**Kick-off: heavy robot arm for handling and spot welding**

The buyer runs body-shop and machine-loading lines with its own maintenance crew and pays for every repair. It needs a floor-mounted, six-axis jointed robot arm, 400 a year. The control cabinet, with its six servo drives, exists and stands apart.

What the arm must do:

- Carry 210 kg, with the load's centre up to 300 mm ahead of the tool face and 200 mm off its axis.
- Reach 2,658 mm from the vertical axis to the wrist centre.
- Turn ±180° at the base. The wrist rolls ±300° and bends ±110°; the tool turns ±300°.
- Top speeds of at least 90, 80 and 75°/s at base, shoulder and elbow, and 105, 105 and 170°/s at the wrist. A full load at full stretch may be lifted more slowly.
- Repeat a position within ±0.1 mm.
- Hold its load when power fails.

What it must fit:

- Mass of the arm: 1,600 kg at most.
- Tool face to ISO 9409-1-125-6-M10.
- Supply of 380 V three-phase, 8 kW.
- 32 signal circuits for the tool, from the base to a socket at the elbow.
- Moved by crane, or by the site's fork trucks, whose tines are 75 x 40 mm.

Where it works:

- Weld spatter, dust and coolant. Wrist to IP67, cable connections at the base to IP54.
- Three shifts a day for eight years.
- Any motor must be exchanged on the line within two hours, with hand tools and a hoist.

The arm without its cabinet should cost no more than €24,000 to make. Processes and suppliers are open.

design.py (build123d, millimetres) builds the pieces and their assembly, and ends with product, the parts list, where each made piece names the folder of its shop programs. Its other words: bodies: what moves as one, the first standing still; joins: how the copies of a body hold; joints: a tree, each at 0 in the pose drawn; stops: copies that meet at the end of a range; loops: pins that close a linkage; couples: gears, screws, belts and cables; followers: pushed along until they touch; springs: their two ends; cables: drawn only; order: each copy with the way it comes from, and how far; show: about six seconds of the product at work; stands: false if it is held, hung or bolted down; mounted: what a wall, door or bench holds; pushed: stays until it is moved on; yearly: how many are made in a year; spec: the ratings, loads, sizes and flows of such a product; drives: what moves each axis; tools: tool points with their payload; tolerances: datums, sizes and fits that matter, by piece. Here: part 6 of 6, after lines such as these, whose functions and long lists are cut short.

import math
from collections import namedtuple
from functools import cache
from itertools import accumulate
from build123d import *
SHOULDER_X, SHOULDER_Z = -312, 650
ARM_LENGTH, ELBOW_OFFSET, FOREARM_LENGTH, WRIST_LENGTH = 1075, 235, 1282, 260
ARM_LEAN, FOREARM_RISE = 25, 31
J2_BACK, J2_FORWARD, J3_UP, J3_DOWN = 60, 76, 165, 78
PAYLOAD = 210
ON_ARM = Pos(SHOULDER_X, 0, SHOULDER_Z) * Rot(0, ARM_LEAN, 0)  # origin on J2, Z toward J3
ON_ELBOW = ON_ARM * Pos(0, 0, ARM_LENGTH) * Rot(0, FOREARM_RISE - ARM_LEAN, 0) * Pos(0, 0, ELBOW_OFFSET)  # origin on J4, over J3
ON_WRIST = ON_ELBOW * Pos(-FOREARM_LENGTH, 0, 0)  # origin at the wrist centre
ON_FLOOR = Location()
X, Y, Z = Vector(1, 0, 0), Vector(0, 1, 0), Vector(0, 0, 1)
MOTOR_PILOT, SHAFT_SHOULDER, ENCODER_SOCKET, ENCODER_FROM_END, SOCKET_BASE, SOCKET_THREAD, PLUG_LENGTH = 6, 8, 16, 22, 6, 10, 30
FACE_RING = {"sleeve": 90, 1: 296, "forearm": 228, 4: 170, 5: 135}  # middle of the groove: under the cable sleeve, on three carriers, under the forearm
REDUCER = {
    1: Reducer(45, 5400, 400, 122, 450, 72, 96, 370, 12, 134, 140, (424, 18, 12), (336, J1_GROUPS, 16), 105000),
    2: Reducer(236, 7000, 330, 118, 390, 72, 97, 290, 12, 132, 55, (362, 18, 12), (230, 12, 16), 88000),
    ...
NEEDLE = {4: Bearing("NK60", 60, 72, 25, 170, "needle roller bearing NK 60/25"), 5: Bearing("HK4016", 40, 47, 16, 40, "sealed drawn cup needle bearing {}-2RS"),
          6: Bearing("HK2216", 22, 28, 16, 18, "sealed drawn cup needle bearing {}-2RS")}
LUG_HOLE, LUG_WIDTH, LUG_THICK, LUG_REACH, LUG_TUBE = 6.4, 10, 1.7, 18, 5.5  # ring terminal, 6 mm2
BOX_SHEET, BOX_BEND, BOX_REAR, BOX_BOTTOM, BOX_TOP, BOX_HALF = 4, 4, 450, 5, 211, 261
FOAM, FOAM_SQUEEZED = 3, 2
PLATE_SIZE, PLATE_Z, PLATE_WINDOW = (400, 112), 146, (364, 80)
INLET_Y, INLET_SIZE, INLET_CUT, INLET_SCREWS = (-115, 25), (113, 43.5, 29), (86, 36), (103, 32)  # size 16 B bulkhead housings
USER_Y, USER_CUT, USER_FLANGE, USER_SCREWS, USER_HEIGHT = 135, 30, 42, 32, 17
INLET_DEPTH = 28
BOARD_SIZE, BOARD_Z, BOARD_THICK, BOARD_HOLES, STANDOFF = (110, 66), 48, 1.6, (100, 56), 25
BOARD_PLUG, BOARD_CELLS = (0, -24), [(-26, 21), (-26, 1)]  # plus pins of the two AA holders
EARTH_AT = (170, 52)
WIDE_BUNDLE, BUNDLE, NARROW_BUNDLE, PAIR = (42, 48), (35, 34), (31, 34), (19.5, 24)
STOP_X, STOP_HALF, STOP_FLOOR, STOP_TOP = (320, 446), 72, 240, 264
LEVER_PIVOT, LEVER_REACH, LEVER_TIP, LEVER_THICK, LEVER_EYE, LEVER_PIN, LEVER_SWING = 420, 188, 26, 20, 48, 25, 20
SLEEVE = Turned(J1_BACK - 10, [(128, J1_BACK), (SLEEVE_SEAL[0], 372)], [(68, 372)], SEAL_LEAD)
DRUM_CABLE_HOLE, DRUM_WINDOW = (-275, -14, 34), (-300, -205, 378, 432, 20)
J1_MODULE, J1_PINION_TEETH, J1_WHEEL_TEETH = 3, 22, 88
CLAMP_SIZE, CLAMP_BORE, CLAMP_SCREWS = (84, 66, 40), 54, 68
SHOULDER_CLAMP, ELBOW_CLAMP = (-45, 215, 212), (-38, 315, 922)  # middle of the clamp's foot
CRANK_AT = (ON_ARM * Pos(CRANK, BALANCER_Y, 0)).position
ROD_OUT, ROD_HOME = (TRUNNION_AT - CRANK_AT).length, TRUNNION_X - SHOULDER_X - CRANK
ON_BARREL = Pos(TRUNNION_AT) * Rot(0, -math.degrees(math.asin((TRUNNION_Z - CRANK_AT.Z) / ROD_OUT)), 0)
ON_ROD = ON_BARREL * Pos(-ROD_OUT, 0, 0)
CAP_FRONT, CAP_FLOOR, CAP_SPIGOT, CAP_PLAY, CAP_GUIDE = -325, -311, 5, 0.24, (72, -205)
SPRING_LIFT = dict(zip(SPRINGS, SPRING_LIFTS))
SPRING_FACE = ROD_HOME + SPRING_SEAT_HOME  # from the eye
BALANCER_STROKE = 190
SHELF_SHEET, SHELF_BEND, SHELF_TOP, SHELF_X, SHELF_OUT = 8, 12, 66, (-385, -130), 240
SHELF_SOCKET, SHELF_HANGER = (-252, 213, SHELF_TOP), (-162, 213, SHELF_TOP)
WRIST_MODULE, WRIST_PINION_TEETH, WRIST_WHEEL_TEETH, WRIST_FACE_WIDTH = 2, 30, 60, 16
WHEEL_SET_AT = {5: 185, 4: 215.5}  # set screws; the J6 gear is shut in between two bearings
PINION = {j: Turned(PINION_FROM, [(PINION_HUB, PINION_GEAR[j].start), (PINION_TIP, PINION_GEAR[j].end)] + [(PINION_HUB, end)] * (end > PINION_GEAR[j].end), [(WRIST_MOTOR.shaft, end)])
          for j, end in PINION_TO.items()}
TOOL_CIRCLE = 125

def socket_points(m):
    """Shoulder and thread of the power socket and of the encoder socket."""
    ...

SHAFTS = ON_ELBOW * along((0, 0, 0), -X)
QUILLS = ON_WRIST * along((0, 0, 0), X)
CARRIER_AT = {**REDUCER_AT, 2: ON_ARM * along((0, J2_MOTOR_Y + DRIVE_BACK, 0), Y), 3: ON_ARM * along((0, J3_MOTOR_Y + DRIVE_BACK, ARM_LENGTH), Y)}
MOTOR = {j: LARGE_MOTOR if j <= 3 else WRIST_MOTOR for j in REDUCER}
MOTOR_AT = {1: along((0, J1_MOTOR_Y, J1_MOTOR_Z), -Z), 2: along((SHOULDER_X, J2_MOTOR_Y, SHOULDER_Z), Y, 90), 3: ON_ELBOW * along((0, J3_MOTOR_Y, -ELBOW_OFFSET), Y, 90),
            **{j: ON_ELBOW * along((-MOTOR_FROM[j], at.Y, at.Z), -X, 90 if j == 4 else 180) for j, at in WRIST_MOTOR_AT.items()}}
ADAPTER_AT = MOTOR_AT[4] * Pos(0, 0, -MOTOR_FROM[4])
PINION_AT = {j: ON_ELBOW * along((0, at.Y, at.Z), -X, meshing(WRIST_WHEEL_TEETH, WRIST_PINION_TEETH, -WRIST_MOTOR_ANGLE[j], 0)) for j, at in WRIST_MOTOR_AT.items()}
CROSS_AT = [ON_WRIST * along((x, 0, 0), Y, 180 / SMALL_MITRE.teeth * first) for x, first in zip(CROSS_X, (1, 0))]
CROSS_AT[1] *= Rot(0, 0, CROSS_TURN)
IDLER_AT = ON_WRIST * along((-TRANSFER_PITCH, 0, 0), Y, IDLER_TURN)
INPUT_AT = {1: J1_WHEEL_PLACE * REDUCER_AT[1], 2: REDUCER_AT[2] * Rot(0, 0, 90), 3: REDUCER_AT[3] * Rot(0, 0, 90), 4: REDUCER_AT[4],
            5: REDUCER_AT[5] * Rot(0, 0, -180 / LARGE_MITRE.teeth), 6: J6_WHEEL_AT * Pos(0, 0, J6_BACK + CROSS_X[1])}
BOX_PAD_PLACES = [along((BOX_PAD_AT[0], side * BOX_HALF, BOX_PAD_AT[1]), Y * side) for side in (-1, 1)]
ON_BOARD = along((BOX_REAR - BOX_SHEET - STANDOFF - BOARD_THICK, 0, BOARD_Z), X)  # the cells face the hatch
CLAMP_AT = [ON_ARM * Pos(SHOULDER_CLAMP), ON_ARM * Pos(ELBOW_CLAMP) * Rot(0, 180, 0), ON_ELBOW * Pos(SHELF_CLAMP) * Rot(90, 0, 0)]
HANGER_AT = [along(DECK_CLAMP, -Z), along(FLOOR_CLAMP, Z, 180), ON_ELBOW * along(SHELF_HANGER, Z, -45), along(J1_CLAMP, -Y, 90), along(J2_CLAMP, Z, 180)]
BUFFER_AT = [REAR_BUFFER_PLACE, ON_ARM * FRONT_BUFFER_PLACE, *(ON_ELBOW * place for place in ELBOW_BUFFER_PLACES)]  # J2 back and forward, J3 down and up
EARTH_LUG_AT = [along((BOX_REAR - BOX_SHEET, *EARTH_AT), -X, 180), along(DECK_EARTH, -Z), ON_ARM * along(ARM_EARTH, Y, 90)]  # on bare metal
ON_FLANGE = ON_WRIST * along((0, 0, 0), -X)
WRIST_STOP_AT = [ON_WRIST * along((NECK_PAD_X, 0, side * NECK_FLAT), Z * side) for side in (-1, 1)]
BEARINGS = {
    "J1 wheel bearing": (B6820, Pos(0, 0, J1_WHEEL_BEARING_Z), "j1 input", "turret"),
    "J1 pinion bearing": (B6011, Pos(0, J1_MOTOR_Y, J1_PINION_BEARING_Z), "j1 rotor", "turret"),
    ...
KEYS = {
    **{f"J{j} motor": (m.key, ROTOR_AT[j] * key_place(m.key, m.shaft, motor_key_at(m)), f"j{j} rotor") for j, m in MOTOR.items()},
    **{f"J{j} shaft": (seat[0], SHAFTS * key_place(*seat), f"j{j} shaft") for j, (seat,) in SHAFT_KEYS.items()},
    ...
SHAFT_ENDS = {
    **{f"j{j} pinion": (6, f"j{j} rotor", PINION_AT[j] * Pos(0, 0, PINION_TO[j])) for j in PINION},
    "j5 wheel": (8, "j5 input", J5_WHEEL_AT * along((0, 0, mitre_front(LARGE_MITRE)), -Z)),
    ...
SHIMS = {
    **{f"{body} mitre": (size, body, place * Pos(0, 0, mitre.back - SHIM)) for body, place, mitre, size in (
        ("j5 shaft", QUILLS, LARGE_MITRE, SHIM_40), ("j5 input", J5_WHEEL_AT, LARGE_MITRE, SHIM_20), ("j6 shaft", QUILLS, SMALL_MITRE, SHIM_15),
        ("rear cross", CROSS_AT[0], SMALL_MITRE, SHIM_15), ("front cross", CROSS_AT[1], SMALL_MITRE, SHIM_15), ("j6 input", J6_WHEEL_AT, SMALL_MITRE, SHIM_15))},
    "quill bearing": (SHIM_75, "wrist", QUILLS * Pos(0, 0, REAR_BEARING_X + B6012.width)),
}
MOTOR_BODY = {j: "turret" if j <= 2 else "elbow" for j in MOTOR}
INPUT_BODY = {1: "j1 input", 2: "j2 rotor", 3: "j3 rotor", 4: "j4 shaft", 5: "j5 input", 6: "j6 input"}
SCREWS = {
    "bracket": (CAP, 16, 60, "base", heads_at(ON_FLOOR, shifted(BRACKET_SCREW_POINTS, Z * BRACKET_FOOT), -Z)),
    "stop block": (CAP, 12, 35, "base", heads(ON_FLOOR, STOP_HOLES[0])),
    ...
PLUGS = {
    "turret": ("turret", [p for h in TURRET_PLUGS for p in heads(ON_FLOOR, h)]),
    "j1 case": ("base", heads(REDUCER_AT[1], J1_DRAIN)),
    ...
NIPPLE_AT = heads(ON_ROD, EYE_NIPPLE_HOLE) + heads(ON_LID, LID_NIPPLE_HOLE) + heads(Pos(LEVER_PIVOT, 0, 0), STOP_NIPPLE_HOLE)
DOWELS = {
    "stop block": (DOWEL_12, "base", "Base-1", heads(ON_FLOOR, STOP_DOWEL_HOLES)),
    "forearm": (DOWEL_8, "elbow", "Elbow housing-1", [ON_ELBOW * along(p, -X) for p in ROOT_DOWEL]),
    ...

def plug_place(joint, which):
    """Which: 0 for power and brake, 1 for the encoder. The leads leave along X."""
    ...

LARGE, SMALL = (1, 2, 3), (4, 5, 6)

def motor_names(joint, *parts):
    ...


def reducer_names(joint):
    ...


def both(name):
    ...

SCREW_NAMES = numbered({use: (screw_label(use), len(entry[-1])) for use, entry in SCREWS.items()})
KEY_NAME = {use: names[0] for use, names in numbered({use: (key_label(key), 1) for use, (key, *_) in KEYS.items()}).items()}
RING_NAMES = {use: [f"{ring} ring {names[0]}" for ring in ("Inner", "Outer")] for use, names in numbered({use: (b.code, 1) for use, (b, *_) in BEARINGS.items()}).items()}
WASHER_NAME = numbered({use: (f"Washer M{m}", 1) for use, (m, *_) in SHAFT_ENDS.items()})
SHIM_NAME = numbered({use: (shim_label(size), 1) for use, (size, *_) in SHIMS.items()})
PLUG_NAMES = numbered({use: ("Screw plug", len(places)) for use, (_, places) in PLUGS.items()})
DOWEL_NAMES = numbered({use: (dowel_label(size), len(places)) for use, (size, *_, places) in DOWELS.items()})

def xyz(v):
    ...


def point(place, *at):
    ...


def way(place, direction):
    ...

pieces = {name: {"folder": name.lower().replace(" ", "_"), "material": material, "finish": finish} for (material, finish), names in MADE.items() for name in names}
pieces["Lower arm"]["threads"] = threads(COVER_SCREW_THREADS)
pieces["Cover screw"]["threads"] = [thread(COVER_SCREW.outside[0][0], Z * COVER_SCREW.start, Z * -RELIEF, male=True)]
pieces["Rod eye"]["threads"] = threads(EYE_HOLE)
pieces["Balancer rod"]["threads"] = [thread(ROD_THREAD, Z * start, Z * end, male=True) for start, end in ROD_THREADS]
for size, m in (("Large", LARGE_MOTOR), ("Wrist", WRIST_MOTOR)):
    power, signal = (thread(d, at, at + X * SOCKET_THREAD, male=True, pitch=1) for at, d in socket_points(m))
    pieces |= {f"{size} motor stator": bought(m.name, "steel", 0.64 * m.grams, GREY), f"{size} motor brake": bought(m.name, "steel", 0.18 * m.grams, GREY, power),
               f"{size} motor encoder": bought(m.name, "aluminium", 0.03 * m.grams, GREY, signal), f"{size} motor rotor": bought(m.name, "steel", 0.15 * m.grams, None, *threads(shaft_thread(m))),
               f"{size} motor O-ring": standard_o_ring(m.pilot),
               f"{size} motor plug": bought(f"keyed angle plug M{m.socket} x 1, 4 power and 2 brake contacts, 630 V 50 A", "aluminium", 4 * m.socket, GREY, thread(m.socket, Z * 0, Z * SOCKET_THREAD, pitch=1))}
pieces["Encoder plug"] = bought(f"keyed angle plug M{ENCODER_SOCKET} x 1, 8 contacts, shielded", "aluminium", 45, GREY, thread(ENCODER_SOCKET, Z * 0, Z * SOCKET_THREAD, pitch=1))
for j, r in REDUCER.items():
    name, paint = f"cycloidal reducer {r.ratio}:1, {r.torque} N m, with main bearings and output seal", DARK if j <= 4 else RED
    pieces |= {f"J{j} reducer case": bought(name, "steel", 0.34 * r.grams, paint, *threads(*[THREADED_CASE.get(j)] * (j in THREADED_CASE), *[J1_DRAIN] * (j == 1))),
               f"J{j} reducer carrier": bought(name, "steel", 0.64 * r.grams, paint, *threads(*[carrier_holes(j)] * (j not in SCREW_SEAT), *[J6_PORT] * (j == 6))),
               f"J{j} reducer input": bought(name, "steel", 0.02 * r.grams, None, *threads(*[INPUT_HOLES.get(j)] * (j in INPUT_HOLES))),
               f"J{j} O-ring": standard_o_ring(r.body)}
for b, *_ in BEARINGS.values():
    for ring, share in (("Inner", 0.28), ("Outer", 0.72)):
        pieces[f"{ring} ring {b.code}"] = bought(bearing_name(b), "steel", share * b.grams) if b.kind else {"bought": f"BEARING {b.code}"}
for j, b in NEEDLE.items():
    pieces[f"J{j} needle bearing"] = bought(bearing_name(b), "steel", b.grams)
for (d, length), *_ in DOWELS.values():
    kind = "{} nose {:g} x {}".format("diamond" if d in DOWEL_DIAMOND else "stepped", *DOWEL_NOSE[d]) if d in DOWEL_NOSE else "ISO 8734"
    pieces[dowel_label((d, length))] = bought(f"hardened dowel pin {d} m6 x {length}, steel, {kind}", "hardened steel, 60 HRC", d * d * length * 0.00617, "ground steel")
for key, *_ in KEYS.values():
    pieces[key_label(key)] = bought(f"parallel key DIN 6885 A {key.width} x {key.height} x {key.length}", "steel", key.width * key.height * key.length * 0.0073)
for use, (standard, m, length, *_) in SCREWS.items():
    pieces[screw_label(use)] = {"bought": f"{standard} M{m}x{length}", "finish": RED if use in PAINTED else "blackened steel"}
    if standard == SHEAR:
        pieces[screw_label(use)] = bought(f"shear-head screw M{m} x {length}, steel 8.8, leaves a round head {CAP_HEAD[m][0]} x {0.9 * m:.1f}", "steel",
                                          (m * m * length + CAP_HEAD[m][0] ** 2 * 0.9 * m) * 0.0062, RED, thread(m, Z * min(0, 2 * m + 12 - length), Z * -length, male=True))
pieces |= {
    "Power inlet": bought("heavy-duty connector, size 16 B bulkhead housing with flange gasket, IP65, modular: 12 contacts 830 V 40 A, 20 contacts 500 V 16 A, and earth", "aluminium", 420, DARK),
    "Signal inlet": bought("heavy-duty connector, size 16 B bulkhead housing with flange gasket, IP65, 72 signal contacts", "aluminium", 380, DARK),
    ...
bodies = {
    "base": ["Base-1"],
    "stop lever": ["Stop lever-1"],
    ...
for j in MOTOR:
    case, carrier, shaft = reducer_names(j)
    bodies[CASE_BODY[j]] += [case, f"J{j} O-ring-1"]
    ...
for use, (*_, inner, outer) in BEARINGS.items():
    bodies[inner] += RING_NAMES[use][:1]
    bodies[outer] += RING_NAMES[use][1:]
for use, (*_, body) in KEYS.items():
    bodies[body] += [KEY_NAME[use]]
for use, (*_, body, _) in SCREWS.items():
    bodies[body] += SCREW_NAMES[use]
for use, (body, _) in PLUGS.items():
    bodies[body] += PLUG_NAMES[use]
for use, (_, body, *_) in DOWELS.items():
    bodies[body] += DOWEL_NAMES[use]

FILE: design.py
for use, (_, body, _) in SHAFT_ENDS.items():
    bodies[body] += WASHER_NAME[use]
for use, (_, body, _) in SHIMS.items():
    bodies[body] += SHIM_NAME[use]

# Bearing -> the pieces that its inner and its outer ring are pressed on; None where the ring slides
SEATS = {
    "J1 wheel bearing": ("J1 centre gear-1", None), "J1 pinion bearing": ("J1 pinion-1", None), "Eye bearing": (None, "Rod eye-1"),
    "J6 shaft bearing": ("J6 shaft-1", None), "J5 shaft bearing": ("J6 shaft-1", "J5 shaft-1"), "J4 inner bearing": ("J5 shaft-1", "J4 shaft-1"),
    "J4 shaft bearing": ("J4 shaft-1", "Forearm-1"), "Trunnion bearing": (None, "Wrist body-1"),
    **{f"Quill {end} bearing": ("J5 quill-1", "Wrist body-1") for end in ("front", "rear")},
    **{f"Spindle {end} bearing": ("J6 spindle-1", "J5 quill-1") for end in ("front", "rear")},
    **{f"{which} cross {end} bearing": (f"Cross shaft-{k}", f"Bearing cartridge-{k}") for k, which in ((1, "Rear"), (2, "Front")) for end in ("left", "right")},
    **{f"Idler {end} bearing": ("Idler pin-1", "Idler gear-1") for end in ("left", "right")},
}
PRESSED = [
    *(pair for use, seats in SEATS.items() for pair in zip(RING_NAMES[use], seats) if pair[1]),
    *((name, seat) for use, (_, _, seat, _) in DOWELS.items() for name in DOWEL_NAMES[use]),
    *((f"J{j} needle bearing-1", seat) for j, seat in zip(SMALL, ("Forearm-1", "J4 shaft-1", "J5 shaft-1"))),
    *((f"J{j} central gear-1", f"J{j} shaft-1") for j in SMALL),
    *zip(both("Transfer gear"), both("Cross shaft")), *zip(both("Cable stub"), both("Cable clamp")),
    ("J5 mitre pinion-1", "J5 quill-1"),
    *((f"J6 mitre gear-{k + 1}", shaft) for k, shaft in enumerate(["J6 spindle-1", *both("Cross shaft")])),
    ("Pinion needle bearing-1", "Motor adapter-1"), ("Idler pin-1", "Tilt housing-1"), ("Forearm seal-1", "Forearm-1"), ("Rod wiper-1", "Barrel cap-1"), ("Sleeve bush-1", "Cable sleeve-1"),
    *((bush, "Barrel cap-1") for bush in both("Rod bush")), *((bush, "Barrel-1") for bush in both("Trunnion bush")),
    ("Sleeve seal-1", "Turret-1"), ("Shaft seal-1", "Turret-1"), ("Shaft seal-2", "Elbow housing-1"), ("Shaft seal-3", "Wrist body-1"), ("Sleeve bush-2", "Cable sleeve-1"),
]
joins = [[*pair, "press"] for pair in PRESSED] + [[f"{side} bracket-{k}", f"{side} bracket foot-{k}", "weld"] for side in ("Left", "Right") for k in (1, 2)]
joins += [[name, "Box front-1", "weld"] for name in ("Connector box-1", *both("Box pad"))]  # MAG, one unbroken seam round each
joins += [[pad, "Stop block-1", "glue"] for pad in both("Stop pad")]


# ------------------------------------------------------------------ joints and gearing
def hinge(name, on, moves, place, axis=Z, span=None, **more):
    return {"name": name, "type": "hinge", "on": on, "moves": moves, "at": xyz(place.position), "axis": way(place, axis), **({"range": list(span)} if span else {}), **more}


J3_POSE = FOREARM_RISE - ARM_LEAN
joints = [
    hinge("J1", "base", "turret", ON_FLOOR, Z, (-180, 180)),
    hinge("J2", "turret", "arm", ON_ARM, Y, (-J2_FORWARD - ARM_LEAN, J2_BACK - ARM_LEAN)),
    hinge("J3", "arm", "elbow", ON_ELBOW * Pos(0, 0, -ELBOW_OFFSET), Y, (-J3_DOWN - J3_POSE, J3_UP - J3_POSE)),
    hinge("J4", "elbow", "wrist", ON_WRIST, -X, (-355, 355)),
    hinge("J5", "wrist", "tilt", ON_WRIST, Y, (-125, 125)),
    hinge("J6", "tilt", "flange", ON_WRIST, -X, (-360, 360)),
    hinge("stop lever", "base", "stop lever", Pos(LEVER_PIVOT, 0, STOP_FLOOR), Z, (-LEVER_SWING, LEVER_SWING)),
    hinge("trunnions", "turret", "barrel", ON_BARREL, Y),
    {"name": "balancer stroke", "type": "slide", "on": "barrel", "moves": "rod", "at": point(ON_BARREL, CAP_FRONT, 0, 0), "axis": way(ON_BARREL, -X),
     "range": [round(ROD_HOME - ROD_OUT - 1), BALANCER_STROKE - round(ROD_OUT - ROD_HOME)]},
    *(hinge(f"j{j} rotor", MOTOR_BODY[j], f"j{j} rotor", MOTOR_AT[j]) for j in MOTOR),
    hinge("j1 input", "turret", "j1 input", INPUT_AT[1]),
    *(hinge(f"j{j} shaft", "elbow", f"j{j} shaft", SHAFTS) for j in SMALL),
    hinge("j5 input", "tilt", "j5 input", INPUT_AT[5]),
    *(hinge(body, "tilt", body, place) for body, place in (("rear cross", CROSS_AT[0]), ("idler", IDLER_AT), ("front cross", CROSS_AT[1]), ("j6 input", INPUT_AT[6]))),
]


def couple(follows, drive, ratio, follower, driver):
    return {"follows": follows, "drive": drive, "ratio": ratio, "between": [follower, driver]}


J1_STAGE, WRIST_STAGE = J1_WHEEL_TEETH / J1_PINION_TEETH, WRIST_WHEEL_TEETH / WRIST_PINION_TEETH
# The in-line wrist is a differential: the J5 train also turns with J4, and the J6 train with J4 and J5. Each couple names one driver and holds with the other axes at rest
couples = [
    *({**couple(INPUT_BODY[j], f"J{j}", r.ratio - (j == 5), *reducer_names(j)[:0:-1]), "unit": True} for j, r in REDUCER.items()),
    couple("j1 rotor", "j1 input", J1_STAGE, "J1 pinion-1", "J1 centre gear-1"),
    couple("j5 shaft", "J5", -REDUCER[5].ratio, "J5 mitre pinion-1", "J5 mitre wheel-1"),
    couple("front cross", "j6 input", -1, "J6 mitre gear-3", "J6 mitre gear-4"),
    couple("idler", "front cross", -1, "Idler gear-1", "Transfer gear-2"),
    couple("rear cross", "idler", -1, "Transfer gear-1", "Idler gear-1"),
    couple("j6 shaft", "rear cross", 1, "J6 mitre gear-1", "J6 mitre gear-2"),
    *(couple(f"j{j} rotor", f"j{j} shaft", -WRIST_STAGE, f"J{j} pinion-1", f"J{j} central gear-1") for j in SMALL),
]

# Joint -> rated and peak torque (N m), speed (degrees a second). Motor torque times ratio and efficiency (0.85; J5 0.83, J6 0.79), capped by the reducer.
# With the forearm level and the payload on the flange, weight asks up to 11,800 N m of J2. The balancer leaves the drive 6,150 at most, which takes 6,150 / (236 x 0.85) = 31 of the motor's 35 N m;
# with the load's centre at its limit, 618 mm from J5, it leaves 6,900, which takes 34. Top speed takes 3,000 rpm at J1 and J3 and 3,540 at J2; a full load is lifted at about half of it.
RATINGS = {1: (5300, 13000, 100), 2: (7000, 17500, 90), 3: (5500, 13700, 85), 4: (1490, 3700, 120), 5: (1450, 3700, 120), 6: (850, 2150, 190)}
drives = [{"joint": f"J{j}", "by": motor_names(j, "stator", "rotor"), "rated": rated, "peak": peak, "speed": speed, "brake": True, **({"with": f"J{j - 1}"} if j > 4 else {})}
          for j, (rated, peak, speed) in RATINGS.items()]


# ------------------------------------------------------------------ order of assembly
def put(names, place=ON_FLOOR, direction=Z, travel=150):
    return {"put": [names] if isinstance(names, str) else list(names), "from": way(place, direction), "travel": travel}


def first(*names):
    return {"put": list(names)}


def group(name, steps, *going):
    return [{"group": name, "steps": steps}, put(f"@{name}", *going) if going else first(f"@{name}")]


def swing_in(names, place, *moves):
    """Pieces that come round a corner; the moves lead from their place outward."""
    return {"put": [names] if isinstance(names, str) else names, "path": [way(place, move) for move in moves]}


def through_window(name, z):
    """Into the welded box, by the window for the connector plate."""
    return swing_in(name, ON_FLOOR, X * -20, Z * (PLATE_Z - z), X * 120)


def fasten(*uses, travel=150):
    """One step for each way that these screws point."""
    ways = {}
    for use in uses:
        for name, place in zip(SCREW_NAMES[use], SCREWS[use][-1]):
            ways.setdefault((use, *way(place, Z)), []).append(name)
    return [put(names, ON_FLOOR, Vector(direction), travel) for (use, *direction), names in ways.items()]


def lay(*uses):
    return [put(KEY_NAME[use], KEYS[use][1], Z, 30) for use in uses]


def fit(use, direction, travel=150):
    return put(RING_NAMES[use], BEARINGS[use][1], direction, travel)


def plugged(use):
    return [put(name, place, Z, 40) for name, place in zip(PLUG_NAMES[use], PLUGS[use][1])]


def pinned(use):
    return [put(DOWEL_NAMES[use], DOWELS[use][-1][0], Z, 70)]


def retain(use):
    return [put(WASHER_NAME[use], SHAFT_ENDS[use][2], Z, 40), *fasten(use, travel=40)]


def shim(use, direction=-Z):
    return put(SHIM_NAME[use], SHIMS[use][2], direction, 60)


def ring_in(name):
    return {"put": [name], "in_place": "opened"}


def reducer_steps(j):
    steps = [first(*reducer_names(j)), ring_in(f"J{j} O-ring-1")] + [put(f"J{j} carrier O-ring-1", CARRIER_AT[j], Z, 30)] * (j in FACE_RING)
    return steps + (pinned(f"j{j} carrier") if f"j{j} carrier" in DOWELS else [])


def mount_motor(j, *steps):
    parts = [first(*motor_names(j, "stator", "brake", "encoder", "rotor")), ring_in(*motor_names(j, "O-ring")), *lay(f"J{j} motor"), *steps]
    return [*group(f"J{j} motor", parts, MOTOR_AT[j], -Z, 260), *fasten(f"j{j} motor")]


def cross_steps(k, which):
    place, body = CROSS_AT[k - 1], f"{which.lower()} cross"
    return group(body, [first(f"Bearing cartridge-{k}"), put(f"Cross shaft-{k}", place), fit(f"{which} cross left bearing", -Z), fit(f"{which} cross right bearing", Z), shim(f"{body} mitre"), *lay(f"{body} 0", f"{body} 1"),
                        put(f"J6 mitre gear-{k + 1}", place, -Z), *retain(f"{body} mitre"), ring_in(f"Cartridge O-ring-{k}")], place, Z) + fasten(f"{which.lower()} cartridge")


def shaft_steps(j, bearing):
    """On the bench, from the rear of the forearm: the shaft is pressed home by its bearing's outer ring, and then gets its gear while its nose is backed up."""
    nose = [put(f"J{j + 1} needle bearing-1", SHAFTS, Z, 40)] * (j + 1 in NEEDLE)
    steps = group(f"J{j} shaft", [first(f"J{j} shaft-1"), *nose, fit(bearing, -Z)], SHAFTS, -Z, 1000)
    return steps + [*lay(f"J{j} shaft"), put(f"J{j} central gear-1", SHAFTS, -Z)] + [put(f"Set screw-{j - 3}", SHAFTS, Y, 30)] * (j in WHEEL_SET_AT)


order = [
    *group("base", [first("Base-1"), put("Wide harness clamp-1", ON_FLOOR, -Z, 200), put("Earth lug-2", ON_FLOOR, -Z, 200), *fasten("base earth", travel=200)]),
    *(step for side in ("Left", "Right") for k in (1, 2) for step in group(f"{side} bracket {k}", [first(f"{side} bracket foot-{k}"), put(f"{side} bracket-{k}")], ON_FLOOR, Z, 300)),
    *fasten("bracket"),
    *group("J1 reducer", [*reducer_steps(1), put("Sleeve O-ring-1", ON_FLOOR, -Z, 30), put("Cable sleeve-1", ON_FLOOR, -Z, 260), *fasten("sleeve"),
                          put("Sleeve bush-1", ON_FLOOR, -Z, 40), *plugged("j1 case")], ON_FLOOR, Z, 200), *fasten("j1 case"),
    put("J1 centre gear-1"), *fasten("j1 wheel"), fit("J1 wheel bearing", Z),
    {"group": "connector box", "steps": [
        first("Box front-1"), put("Connector box-1", ON_FLOOR, X), *(put(name, place) for name, place in zip(both("Box pad"), BOX_PAD_PLACES)),
        {"group": "battery board", "steps": [first("Battery board-1"), put([f"Standoff-{k + 1}" for k in range(4)], ON_FLOOR, X), *fasten("board")]},
        through_window("@battery board", BOARD_Z), *fasten("standoff", "earth"), through_window("Earth lug-1", EARTH_AT[1]), through_window("Earth nut-1", EARTH_AT[1]),
    ]}, put("Box gasket-1", ON_FLOOR, X), put("@connector box", ON_FLOOR, X), *fasten("box"),
    put(["Plate gasket-1", "Hatch gasket-1"], ON_FLOOR, X), put(["Connector plate-1", "Battery hatch-1"], ON_FLOOR, X), *fasten("plate"),
    put(["Power inlet-1", "Signal inlet-1", "User socket-1"], ON_FLOOR, X), *fasten("socket"),
    *pinned("stop block"), put("Stop block-1"), *fasten("stop block"), put(both("Stop pad")), put("Stop lever-1"), put("Stop pin-1"), put("Set screw-4", ON_FLOOR, X, 30), put("Grease nipple-3"),
    *group("turret", [first("Turret-1"), *pinned("turret"), put("Sleeve seal-1", ON_FLOOR, -Z), put("Stop dog-1", ON_FLOOR, -Z), *fasten("dog inner", "dog outer"), *plugged("turret"),
                      put(["Harness clamp-1", "Lead clamp-2"]), put("Shaft seal-1", ON_FLOOR, Y), put("Buffer-1", BUFFER_AT[0], Z, 40)], ON_FLOOR, Z, 200),
    *fasten("j1 carrier", travel=600), swing_in("Sleeve bush-2", ON_FLOOR, Z * 20, Y * 150), put("Lead clamp-1", ON_FLOOR, -Y, 60),
    *mount_motor(1, *group("J1 pinion", [first("J1 pinion-1"), fit("J1 pinion bearing", Z), put("Circlip-1", ON_FLOOR, Z, 60)], ON_FLOOR, -Z), *fasten("j1 pinion")),
    *group("J2 reducer", reducer_steps(2), ON_FLOOR, Y, 420), *fasten("j2 case"), *mount_motor(2),
    *group("lower arm", [first("Lower arm-1"), put("Buffer-2", BUFFER_AT[1], Z, 40)], ON_FLOOR, Y, 340), *fasten("j2 carrier"),
    # The eye is screwed on with the springs held in a press, and a spacer under it keeps the rod out until it is pinned; press and spacer are left out
    *group("balancer", [
        first("Barrel cap-1"), put("Rod bush-1", ON_BARREL, -X), put("Rod bush-2", ON_BARREL, X), put("Rod wiper-1", ON_BARREL, -X), put(["Inner spring-1", "Middle spring-1", "Outer spring-1"], ON_BARREL, X),
        *group("rod", [first("Balancer rod-1"), put("Spring seat-1", ON_BARREL, X), put("Rod nut-1", ON_BARREL, X)], ON_BARREL, X, 600),
        *group("eye", [first("Rod eye-1"), fit("Eye bearing", Z), put("Bore circlip-1", ON_FLOOR, Y, 40), put("Eye spacer-1", ON_FLOOR, -Y, 40), put("Grease nipple-1", NIPPLE_AT[0], Z, 30)], ON_BARREL, -X, 60),
        put("Barrel-1", ON_BARREL, X, 520), *fasten("cap"), put("Barrel lid-1", ON_BARREL, X), *fasten("lid"), put("Grease nipple-2", ON_BARREL, X, 30),
        put("Trunnion bush-1", ON_FLOOR, -Y), put("Trunnion bush-2", ON_FLOOR, Y),
    ], ON_BARREL, X, 650),
    put("Trunnion pin-1", ON_FLOOR, -Y, 100), put("Trunnion pin-2", ON_FLOOR, Y, 100), put("Crank pin-1", ON_FLOOR, Y, 180), *fasten("trunnion pins", "crank pin", travel=60), *plugged("trunnions"), *plugged("crank"),
    *group("elbow", [first("Elbow housing-1"), put("Shaft seal-2", ON_FLOOR, Y), *group("J3 reducer", reducer_steps(3), ON_FLOOR, Y), *fasten("j3 case"), *mount_motor(3), *plugged("elbow"),
                     put("Buffer-3", BUFFER_AT[2], Z, 40), put("Buffer-4", BUFFER_AT[3], Z, 40), *pinned("forearm"), put("Zero mark-1", ON_FLOOR, Y), *fasten("mark")], ON_FLOOR, -Y, 200), *fasten("j3 carrier"),
    put(["Shoulder cover-1", "Elbow cover-1"], ON_FLOOR, Y), put(both("Cover screw"), ON_FLOOR, Y),
    *(step for k in (1, 2) for step in group(f"arm clamp {k}", [first(f"Cable clamp-{k}"), put(f"Cable stub-{k}", CLAMP_AT[k - 1], -Z), ring_in(f"Harness bush-{k}")], ON_FLOOR, Y)),
    *fasten("arm clamp"), put("Earth lug-3", ON_FLOOR, Y), *fasten("arm earth"),
    put("Forearm O-ring-1", SHAFTS, Z, 30),
    *group("forearm", [first("Forearm-1"), put("Forearm seal-1", SHAFTS), put("J4 needle bearing-1", SHAFTS), *plugged("forearm"),
                       *shaft_steps(4, "J4 shaft bearing"), *shaft_steps(5, "J4 inner bearing"), *shaft_steps(6, "J5 shaft bearing"), fit("J6 shaft bearing", -Z)], SHAFTS, Z, 200),
    *fasten("forearm", "forearm corner", travel=400),
    put("Shelf-1", ON_FLOOR, Y), *fasten("shelf"), put("Cable clamp-3", ON_ELBOW), *fasten("shelf clamp"),
    put(["User socket-2", "Narrow harness clamp-1"], ON_ELBOW), *fasten("shelf socket"),
    # The wrist motors are still off, so the three shafts turn freely until their splines enter.
    *group("wrist body", [
        first("Wrist body-1"),
        *group("quill", [first("J5 quill-1"), *group("spindle", [first("J6 spindle-1"), fit("Spindle rear bearing", Z)], QUILLS, Z, 300), fit("Spindle front bearing", -Z),
                         fit("Quill front bearing", -Z), fit("Quill rear bearing", Z), shim("j5 shaft mitre"), shim("j6 shaft mitre"), *lay("Quill"), swing_in(KEY_NAME["Spindle"], QUILLS, X * 3.5, Z * -60),
                         put("J5 mitre pinion-1", QUILLS, -Z), put("Set screw-3", QUILLS, Y, 30), put("J6 mitre gear-1", QUILLS, -Z), *retain("j6 shaft mitre")], QUILLS, Z, 300),
        fit("Trunnion bearing", Z), put("Shaft seal-3", ON_FLOOR, Y), *plugged("wrist"), *(put(name, place) for name, place in zip(both("Wrist stop"), WRIST_STOP_AT)), *fasten("wrist stop"),
        shim("quill bearing", Z), *group("J4 reducer", reducer_steps(4), SHAFTS, -Z), *fasten("j4 carrier"),
    ], SHAFTS, Z, 200), *fasten("j4 case"),
    *group("tilt housing", [first("Tilt housing-1"), put("Idler pin-1", ON_FLOOR, Y), *plugged("tilt")], SHAFTS, Z, 250),
    *group("J5 reducer", [*reducer_steps(5), shim("j5 input mitre"), *lay("J5 input"), put("J5 mitre wheel-1", ON_FLOOR, Y), *retain("j5 wheel")], ON_FLOOR, -Y),
    *cross_steps(1, "Rear"), *fasten("j5 carrier", "j5 case"),  # the cartridge lines the tilt housing up before the reducer is tightened
    *group("round cover", [first("Round cover-1"), ring_in("Cover O-ring-1"), *plugged("round cover")], ON_FLOOR, -Y), *fasten("round cover"),
    *cross_steps(2, "Front"),
    *group("J6 reducer", [*reducer_steps(6), *plugged("j6 carrier"), shim("j6 input mitre"), *lay("J6 input"), put("J6 mitre gear-4", ON_FLANGE, -Z), *retain("j6 input mitre")], ON_FLANGE), *fasten("j6 case"),
    put(both("Transfer gear"), ON_FLOOR, Y), *group("idler", [first("Idler gear-1"), fit("Idler left bearing", -Z), fit("Idler right bearing", Z)], ON_FLOOR, Y),
    *retain("rear cross gear"), *retain("front cross gear"), *retain("idler"),
    put("Cover gasket-1", ON_FLOOR, Y), put("Oval cover-1", ON_FLOOR, Y), *fasten("oval cover"),
    *group("tool flange", [first("Tool flange-1"), *pinned("flange")], ON_FLANGE), *fasten("j6 carrier"),
    *mount_motor(4, *group("adapter", [first("Motor adapter-1"), put("Pinion needle bearing-1", ADAPTER_AT, Z, 40), ring_in("Adapter O-ring-1")], ADAPTER_AT), put("J4 pinion-1", ADAPTER_AT), *fasten("j4 pinion")),
    *(step for j in PINION for step in mount_motor(j, put(f"J{j} pinion-1", PINION_AT[j]), *retain(f"j{j} pinion"))),
    *(swing_in(name, MOTOR_AT[j], X * (14 if j == 4 else 40), Z * -250) for j in MOTOR for which, name in enumerate((*motor_names(j, "plug"), f"Encoder plug-{j}"))),
]

# ------------------------------------------------------------------ harness
# Stations of the bundle: (body, point, heading). All leads are torsion cable. They are clamped on each link, twist over the metre between the base's clamp and the turret's clamps,
# and bend where they cross the axes of J2 and J3. The leads are drawn in before their crimped contacts are snapped into the plugs.
def stations(body, frame, *points):
    return [(body, Vector(point(frame, *at)), Vector(way(frame, Vector(heading).normalized()))) for at, heading in points]


def through_clamp(body, k, size, heading=X, aside=0):
    return stations(body, HANGER_AT[k], ((0, aside, size[1]), heading))


def across(radius, angle):
    return (Y * radius).rotate(Axis.X, angle)


def leg(middle, route):
    """A stretch of the bundle; middle is the place, among all the leads, of the middle of those that are still in it."""
    return [(*station, across(*middle)) for station in route]


ALL_LEADS, ARM_LEADS, UPPER_LEADS = (0, 0), (7.6, 46), (6.3, 30)
SHOULDER_BORE, ELBOW_BORE = ((x, y + CLAMP_SIZE[1] / 2) for x, y, _ in (SHOULDER_CLAMP, ELBOW_CLAMP))
TO_TURRET = leg(ALL_LEADS, through_clamp("base", 0, WIDE_BUNDLE, -X) + stations("base", ON_FLOOR, ((95, 0, 50), -X), ((0, 0, SLEEVE.start - 5), Z))
                + stations("turret", ON_FLOOR, ((0, 0, SLEEVE.outside[-1][1] + 2), Z)))
TO_WEB = TO_TURRET + leg(ALL_LEADS, stations("turret", ON_FLOOR, ((0, 72, 436), Y)))
TO_SHOULDER = TO_WEB + leg(ARM_LEADS, stations("turret", ON_FLOOR, ((-50, 210, 386), (-3, 4, 0))) + through_clamp("turret", 1, BUNDLE)
                           + stations("turret", ON_FLOOR, ((SHOULDER_X, 330, 485), Z)) + stations("arm", ON_ARM, ((-5, 328, -5), Z)))
TO_ELBOW = TO_SHOULDER + leg(ARM_LEADS, stations("arm", ON_ARM, ((*SHOULDER_BORE, 128), Z), ((*SHOULDER_BORE, 300), Z), ((-40, 300, 800), (0, 1, 6)), ((*ELBOW_BORE, 898), Z), ((*ELBOW_BORE, 1006), Z))
                             + stations("elbow", ON_ELBOW, ((-45, 392, -175), (-3, 0, 5)), ((-125, 385, -40), (-2, -1, 5))))
TO_WRIST_MOTORS = TO_ELBOW + leg(UPPER_LEADS, stations("elbow", ON_ELBOW, ((-195, 305, 82), (-1, -6, 3))) + through_clamp("elbow", 2, NARROW_BUNDLE)
                                 + stations("elbow", ON_ELBOW, ((-80, 172, 120), (6, -1, 0)), ((10, 162, 70), (2, 0, -5))))


def in_bundle(route, radius, angle):
    """The route of one lead, which keeps its place in the bundle round every bend."""
    turn, last, points = Location(), route[0][2], []
    for body, at, heading, middle in route:
        if last.get_angle(heading) > 1:
            turn = Location((0, 0, 0), last.cross(heading), last.get_angle(heading)) * turn
        points.append((body, at + (turn * Pos(across(radius, angle) - middle)).position, heading))
        last = heading
    return points


def socket_back(y, z):
    return stations("base", ON_FLOOR, ((BOX_REAR + FOAM_SQUEEZED + BOX_SHEET - INLET_DEPTH, y, PLATE_Z + z), -X))


def into_plug(joint, which):
    return stations(MOTOR_BODY[joint], plug_place(joint, which), ((socket_points(MOTOR[joint])[which][1] / 2 + 8, 0, PLUG_LENGTH - 8.5), -X))


def into_lug(body, k):
    return stations(body, EARTH_LUG_AT[k], ((LUG_REACH, 0, LUG_TUBE / 2), -X))


def between_motors(x):
    return stations("elbow", ON_ELBOW, ((x, 112, 0), -Y), ((x, -112, 0), -Y))


def up_the_web(aside, *point):
    return through_clamp("turret", 3, PAIR, aside=aside) + stations("turret", ON_FLOOR, point)


def under_drum(aside, x):
    return through_clamp("turret", 4, PAIR, aside=aside) + stations("turret", ON_FLOOR, ((x + 25, 95, 398), (-1, -2, 0)), ((x, 35, 398), -Y), ((x, DRUM_CABLE_HOLE[1], 450), Z), ((x, -62, 520), -Y))


def cable(d, *parts, finish="black rubber"):
    return {"d": d, "finish": finish, "through": [[body, xyz(at), xyz(heading)] for part in parts for body, at, heading in part]}


# Joint -> the bundle's route, then for the power lead and the encoder lead: (diameter, radius and angle in the bundle, own way to the plug)
LEADS = {
    1: (TO_TURRET, (13, 14.7, 170, up_the_web(-3.5, (100, -45, 640), (2, -3, 3))), (7, 17.7, 204, up_the_web(6.5, (65, -45, 700), (1, -3, 4)))),
    2: (TO_WEB, (13, 14.7, 240, under_drum(-3.5, DRUM_CABLE_HOLE[0] - 5)),
        (7, 17.7, 276, under_drum(6.5, DRUM_CABLE_HOLE[0] + 8) + stations("turret", ON_FLOOR, ((-240, -215, 545), -Y)))),
    3: (TO_WRIST_MOTORS, (13, 14.7, 10, stations("elbow", ON_ELBOW, ((75, 105, -42), (3, -4, -4)), ((112, 55, -140), -Z), ((112, 45, -280), -Z), ((40, -10, -350), (-4, -3, 0)))),
        (7, 8.5, 281, stations("elbow", ON_ELBOW, ((88, 105, -36), (3, -4, -4)), ((102, 30, -150), (0, -1, -2)), ((98, -120, -290), (0, -3, -1))))),
    4: (TO_WRIST_MOTORS, (10, 16.1, 54, []), (7, 13.5, 327, [])),
    5: (TO_WRIST_MOTORS, (10, 6.1, 58, between_motors(13)), (7, 6.7, 334, between_motors(39))),
    6: (TO_WRIST_MOTORS, (10, 4.3, 205, between_motors(25)), (7, 8.5, 129, between_motors(48))),
}

cables = [
    *(cable(d, socket_back(INLET_Y[which] + 15 * (j % 3), 8 if j in LARGE else -8), in_bundle(route, radius, angle), tail, into_plug(j, which))
      for j, (route, *leads) in LEADS.items() for which, (d, radius, angle, tail) in enumerate(leads)),
    cable(12, socket_back(USER_Y, 0), in_bundle(TO_ELBOW, 15.2, 95),
          stations("elbow", ON_ELBOW, ((-190, 335, 5), (-2, -3, -1)), ((-238, 258, -18), (-1, -3, 0)), ((*SHELF_SOCKET[:2], SHELF_TOP - INLET_DEPTH), Z))),
    cable(4, socket_back(INLET_Y[1] - 25, -8), stations("base", ON_FLOOR, ((400, 45, 115), (0, 3, -1))),
          stations("base", ON_BOARD, ((85, 15, 10), (0, -3, 1)), ((48, -15, 18), (-4, -1, 0)), ((14, BOARD_PLUG[1], 22), -X), ((*BOARD_PLUG, BOARD_THICK + 8), -Z))),
    cable(4, socket_back(INLET_Y[0] - 30, -8), stations("base", ON_FLOOR, ((375, -90, 40), Y), ((390, 70, 40), Y)), into_lug("base", 0), finish="yellow rubber"),
    cable(4, socket_back(INLET_Y[0] - 30, 0), stations("base", ON_FLOOR, ((385, -80, 105), Y), ((345, 75, 125), (-3, 0, 2))), into_lug("base", 1), finish="yellow rubber"),
    cable(4, socket_back(INLET_Y[0] - 30, 8), in_bundle(TO_SHOULDER, 17.4, 341), stations("arm", ON_ARM, ((-88, 250, 95), (-1, -2, 3))), into_lug("arm", 2), finish="yellow rubber"),
]


product = {
    "name": "Six-axis industrial robot, 210 kg payload, 2.65 m reach",
    "yearly": 400,
    "pieces": pieces,
    "bodies": bodies,
    "joins": joins,
    "tolerances": {"together": [["Base", "Stop block"]]},
    "joints": joints,
    "loops": [{"between": ["rod", "arm"], "at": xyz(CRANK_AT), "axis": xyz(Y)}],
    "couples": couples,
    "followers": [{"joint": "stop lever", "between": ["Stop lever-1", "Stop dog-1"], "pushed": True}],
    "stops": [{"joint": "stop lever", "at": side * LEVER_SWING, "between": ["Stop lever-1", pad]} for side, pad in zip((-1, 1), both("Stop pad"))],
    "springs": [{"copy": f"{which} spring-1", "from": ["barrel", point(ON_BARREL, CAP_FLOOR + lift, 0, 0)], "to": ["rod", point(ON_ROD, SPRING_FACE - lift, 0, 0)]} for which, lift in SPRING_LIFT.items()],
    "drives": drives,
    "tools": [{"on": "Tool flange-1", "at": point(ON_FLANGE, 0, 0, WRIST_LENGTH), "payload_kg": PAYLOAD}],
    # Rails, all from the controller's cabinet, which holds the mains breaker and the fuses, and whose stop button opens the drives' contactor and drops the brakes:
    #   380 V three-phase from six servo drives, by the power inlet: J1 to J3 20 A rated and 50 A for a second, where the drives limit them, on 4 x 4 mm2; J4 to J6 7 A and 20 A on 4 x 1.5 mm2
    #   24 V 6 A from the brake relays, by the power inlet: one pair in each motor's power cable
    #   5 V 1.2 A and serial data from the six drives' encoder inputs, by the signal inlet: one shielded cable to each encoder, which also reports the motor's temperature
    #   3.6 V 1 mA from the battery board, each cell behind its fuse and diode, by the signal inlet's battery contacts: keeps the encoders' turn counts when the power is off
    #   24 V 2 A user signals from the socket on the box to the socket on the elbow
    #   Protective earth from the power inlet to lugs on the box, the base and the lower arm; turret and elbow are earthed through their motors' cables
    "cables": cables,
    "order": order,
    "show": [
        {"move": {"J2": -60, "J3": 12, "J5": -73}, "seconds": 1.4},
        {"move": {"J2": -25, "J3": 5, "J5": -101, "J6": 90}, "seconds": 1},
        {"move": {"J1": 95, "J4": 90, "J5": -45, "J6": 180}, "seconds": 1.2},
        {"move": {"J2": -70, "J3": 20, "J4": 0, "J5": -71, "J6": 90}, "seconds": 1.2},
        {"move": {"J1": 0, "J2": 0, "J3": 0, "J5": 0, "J6": 0}, "seconds": 1.4},
    ],
    "stands": False,
    "mounted": ["Base-1"],
    "spec": {"grams": 1_400_000, "volts": 380, "watts": 8000, "mates": [["Tool flange-1", f"PCD {TOOL_CIRCLE}"]],
             "loads": [{"on": "Tool flange-1", "newtons": round(9.81 * PAYLOAD), "way": [0, 0, -1]}]},
}
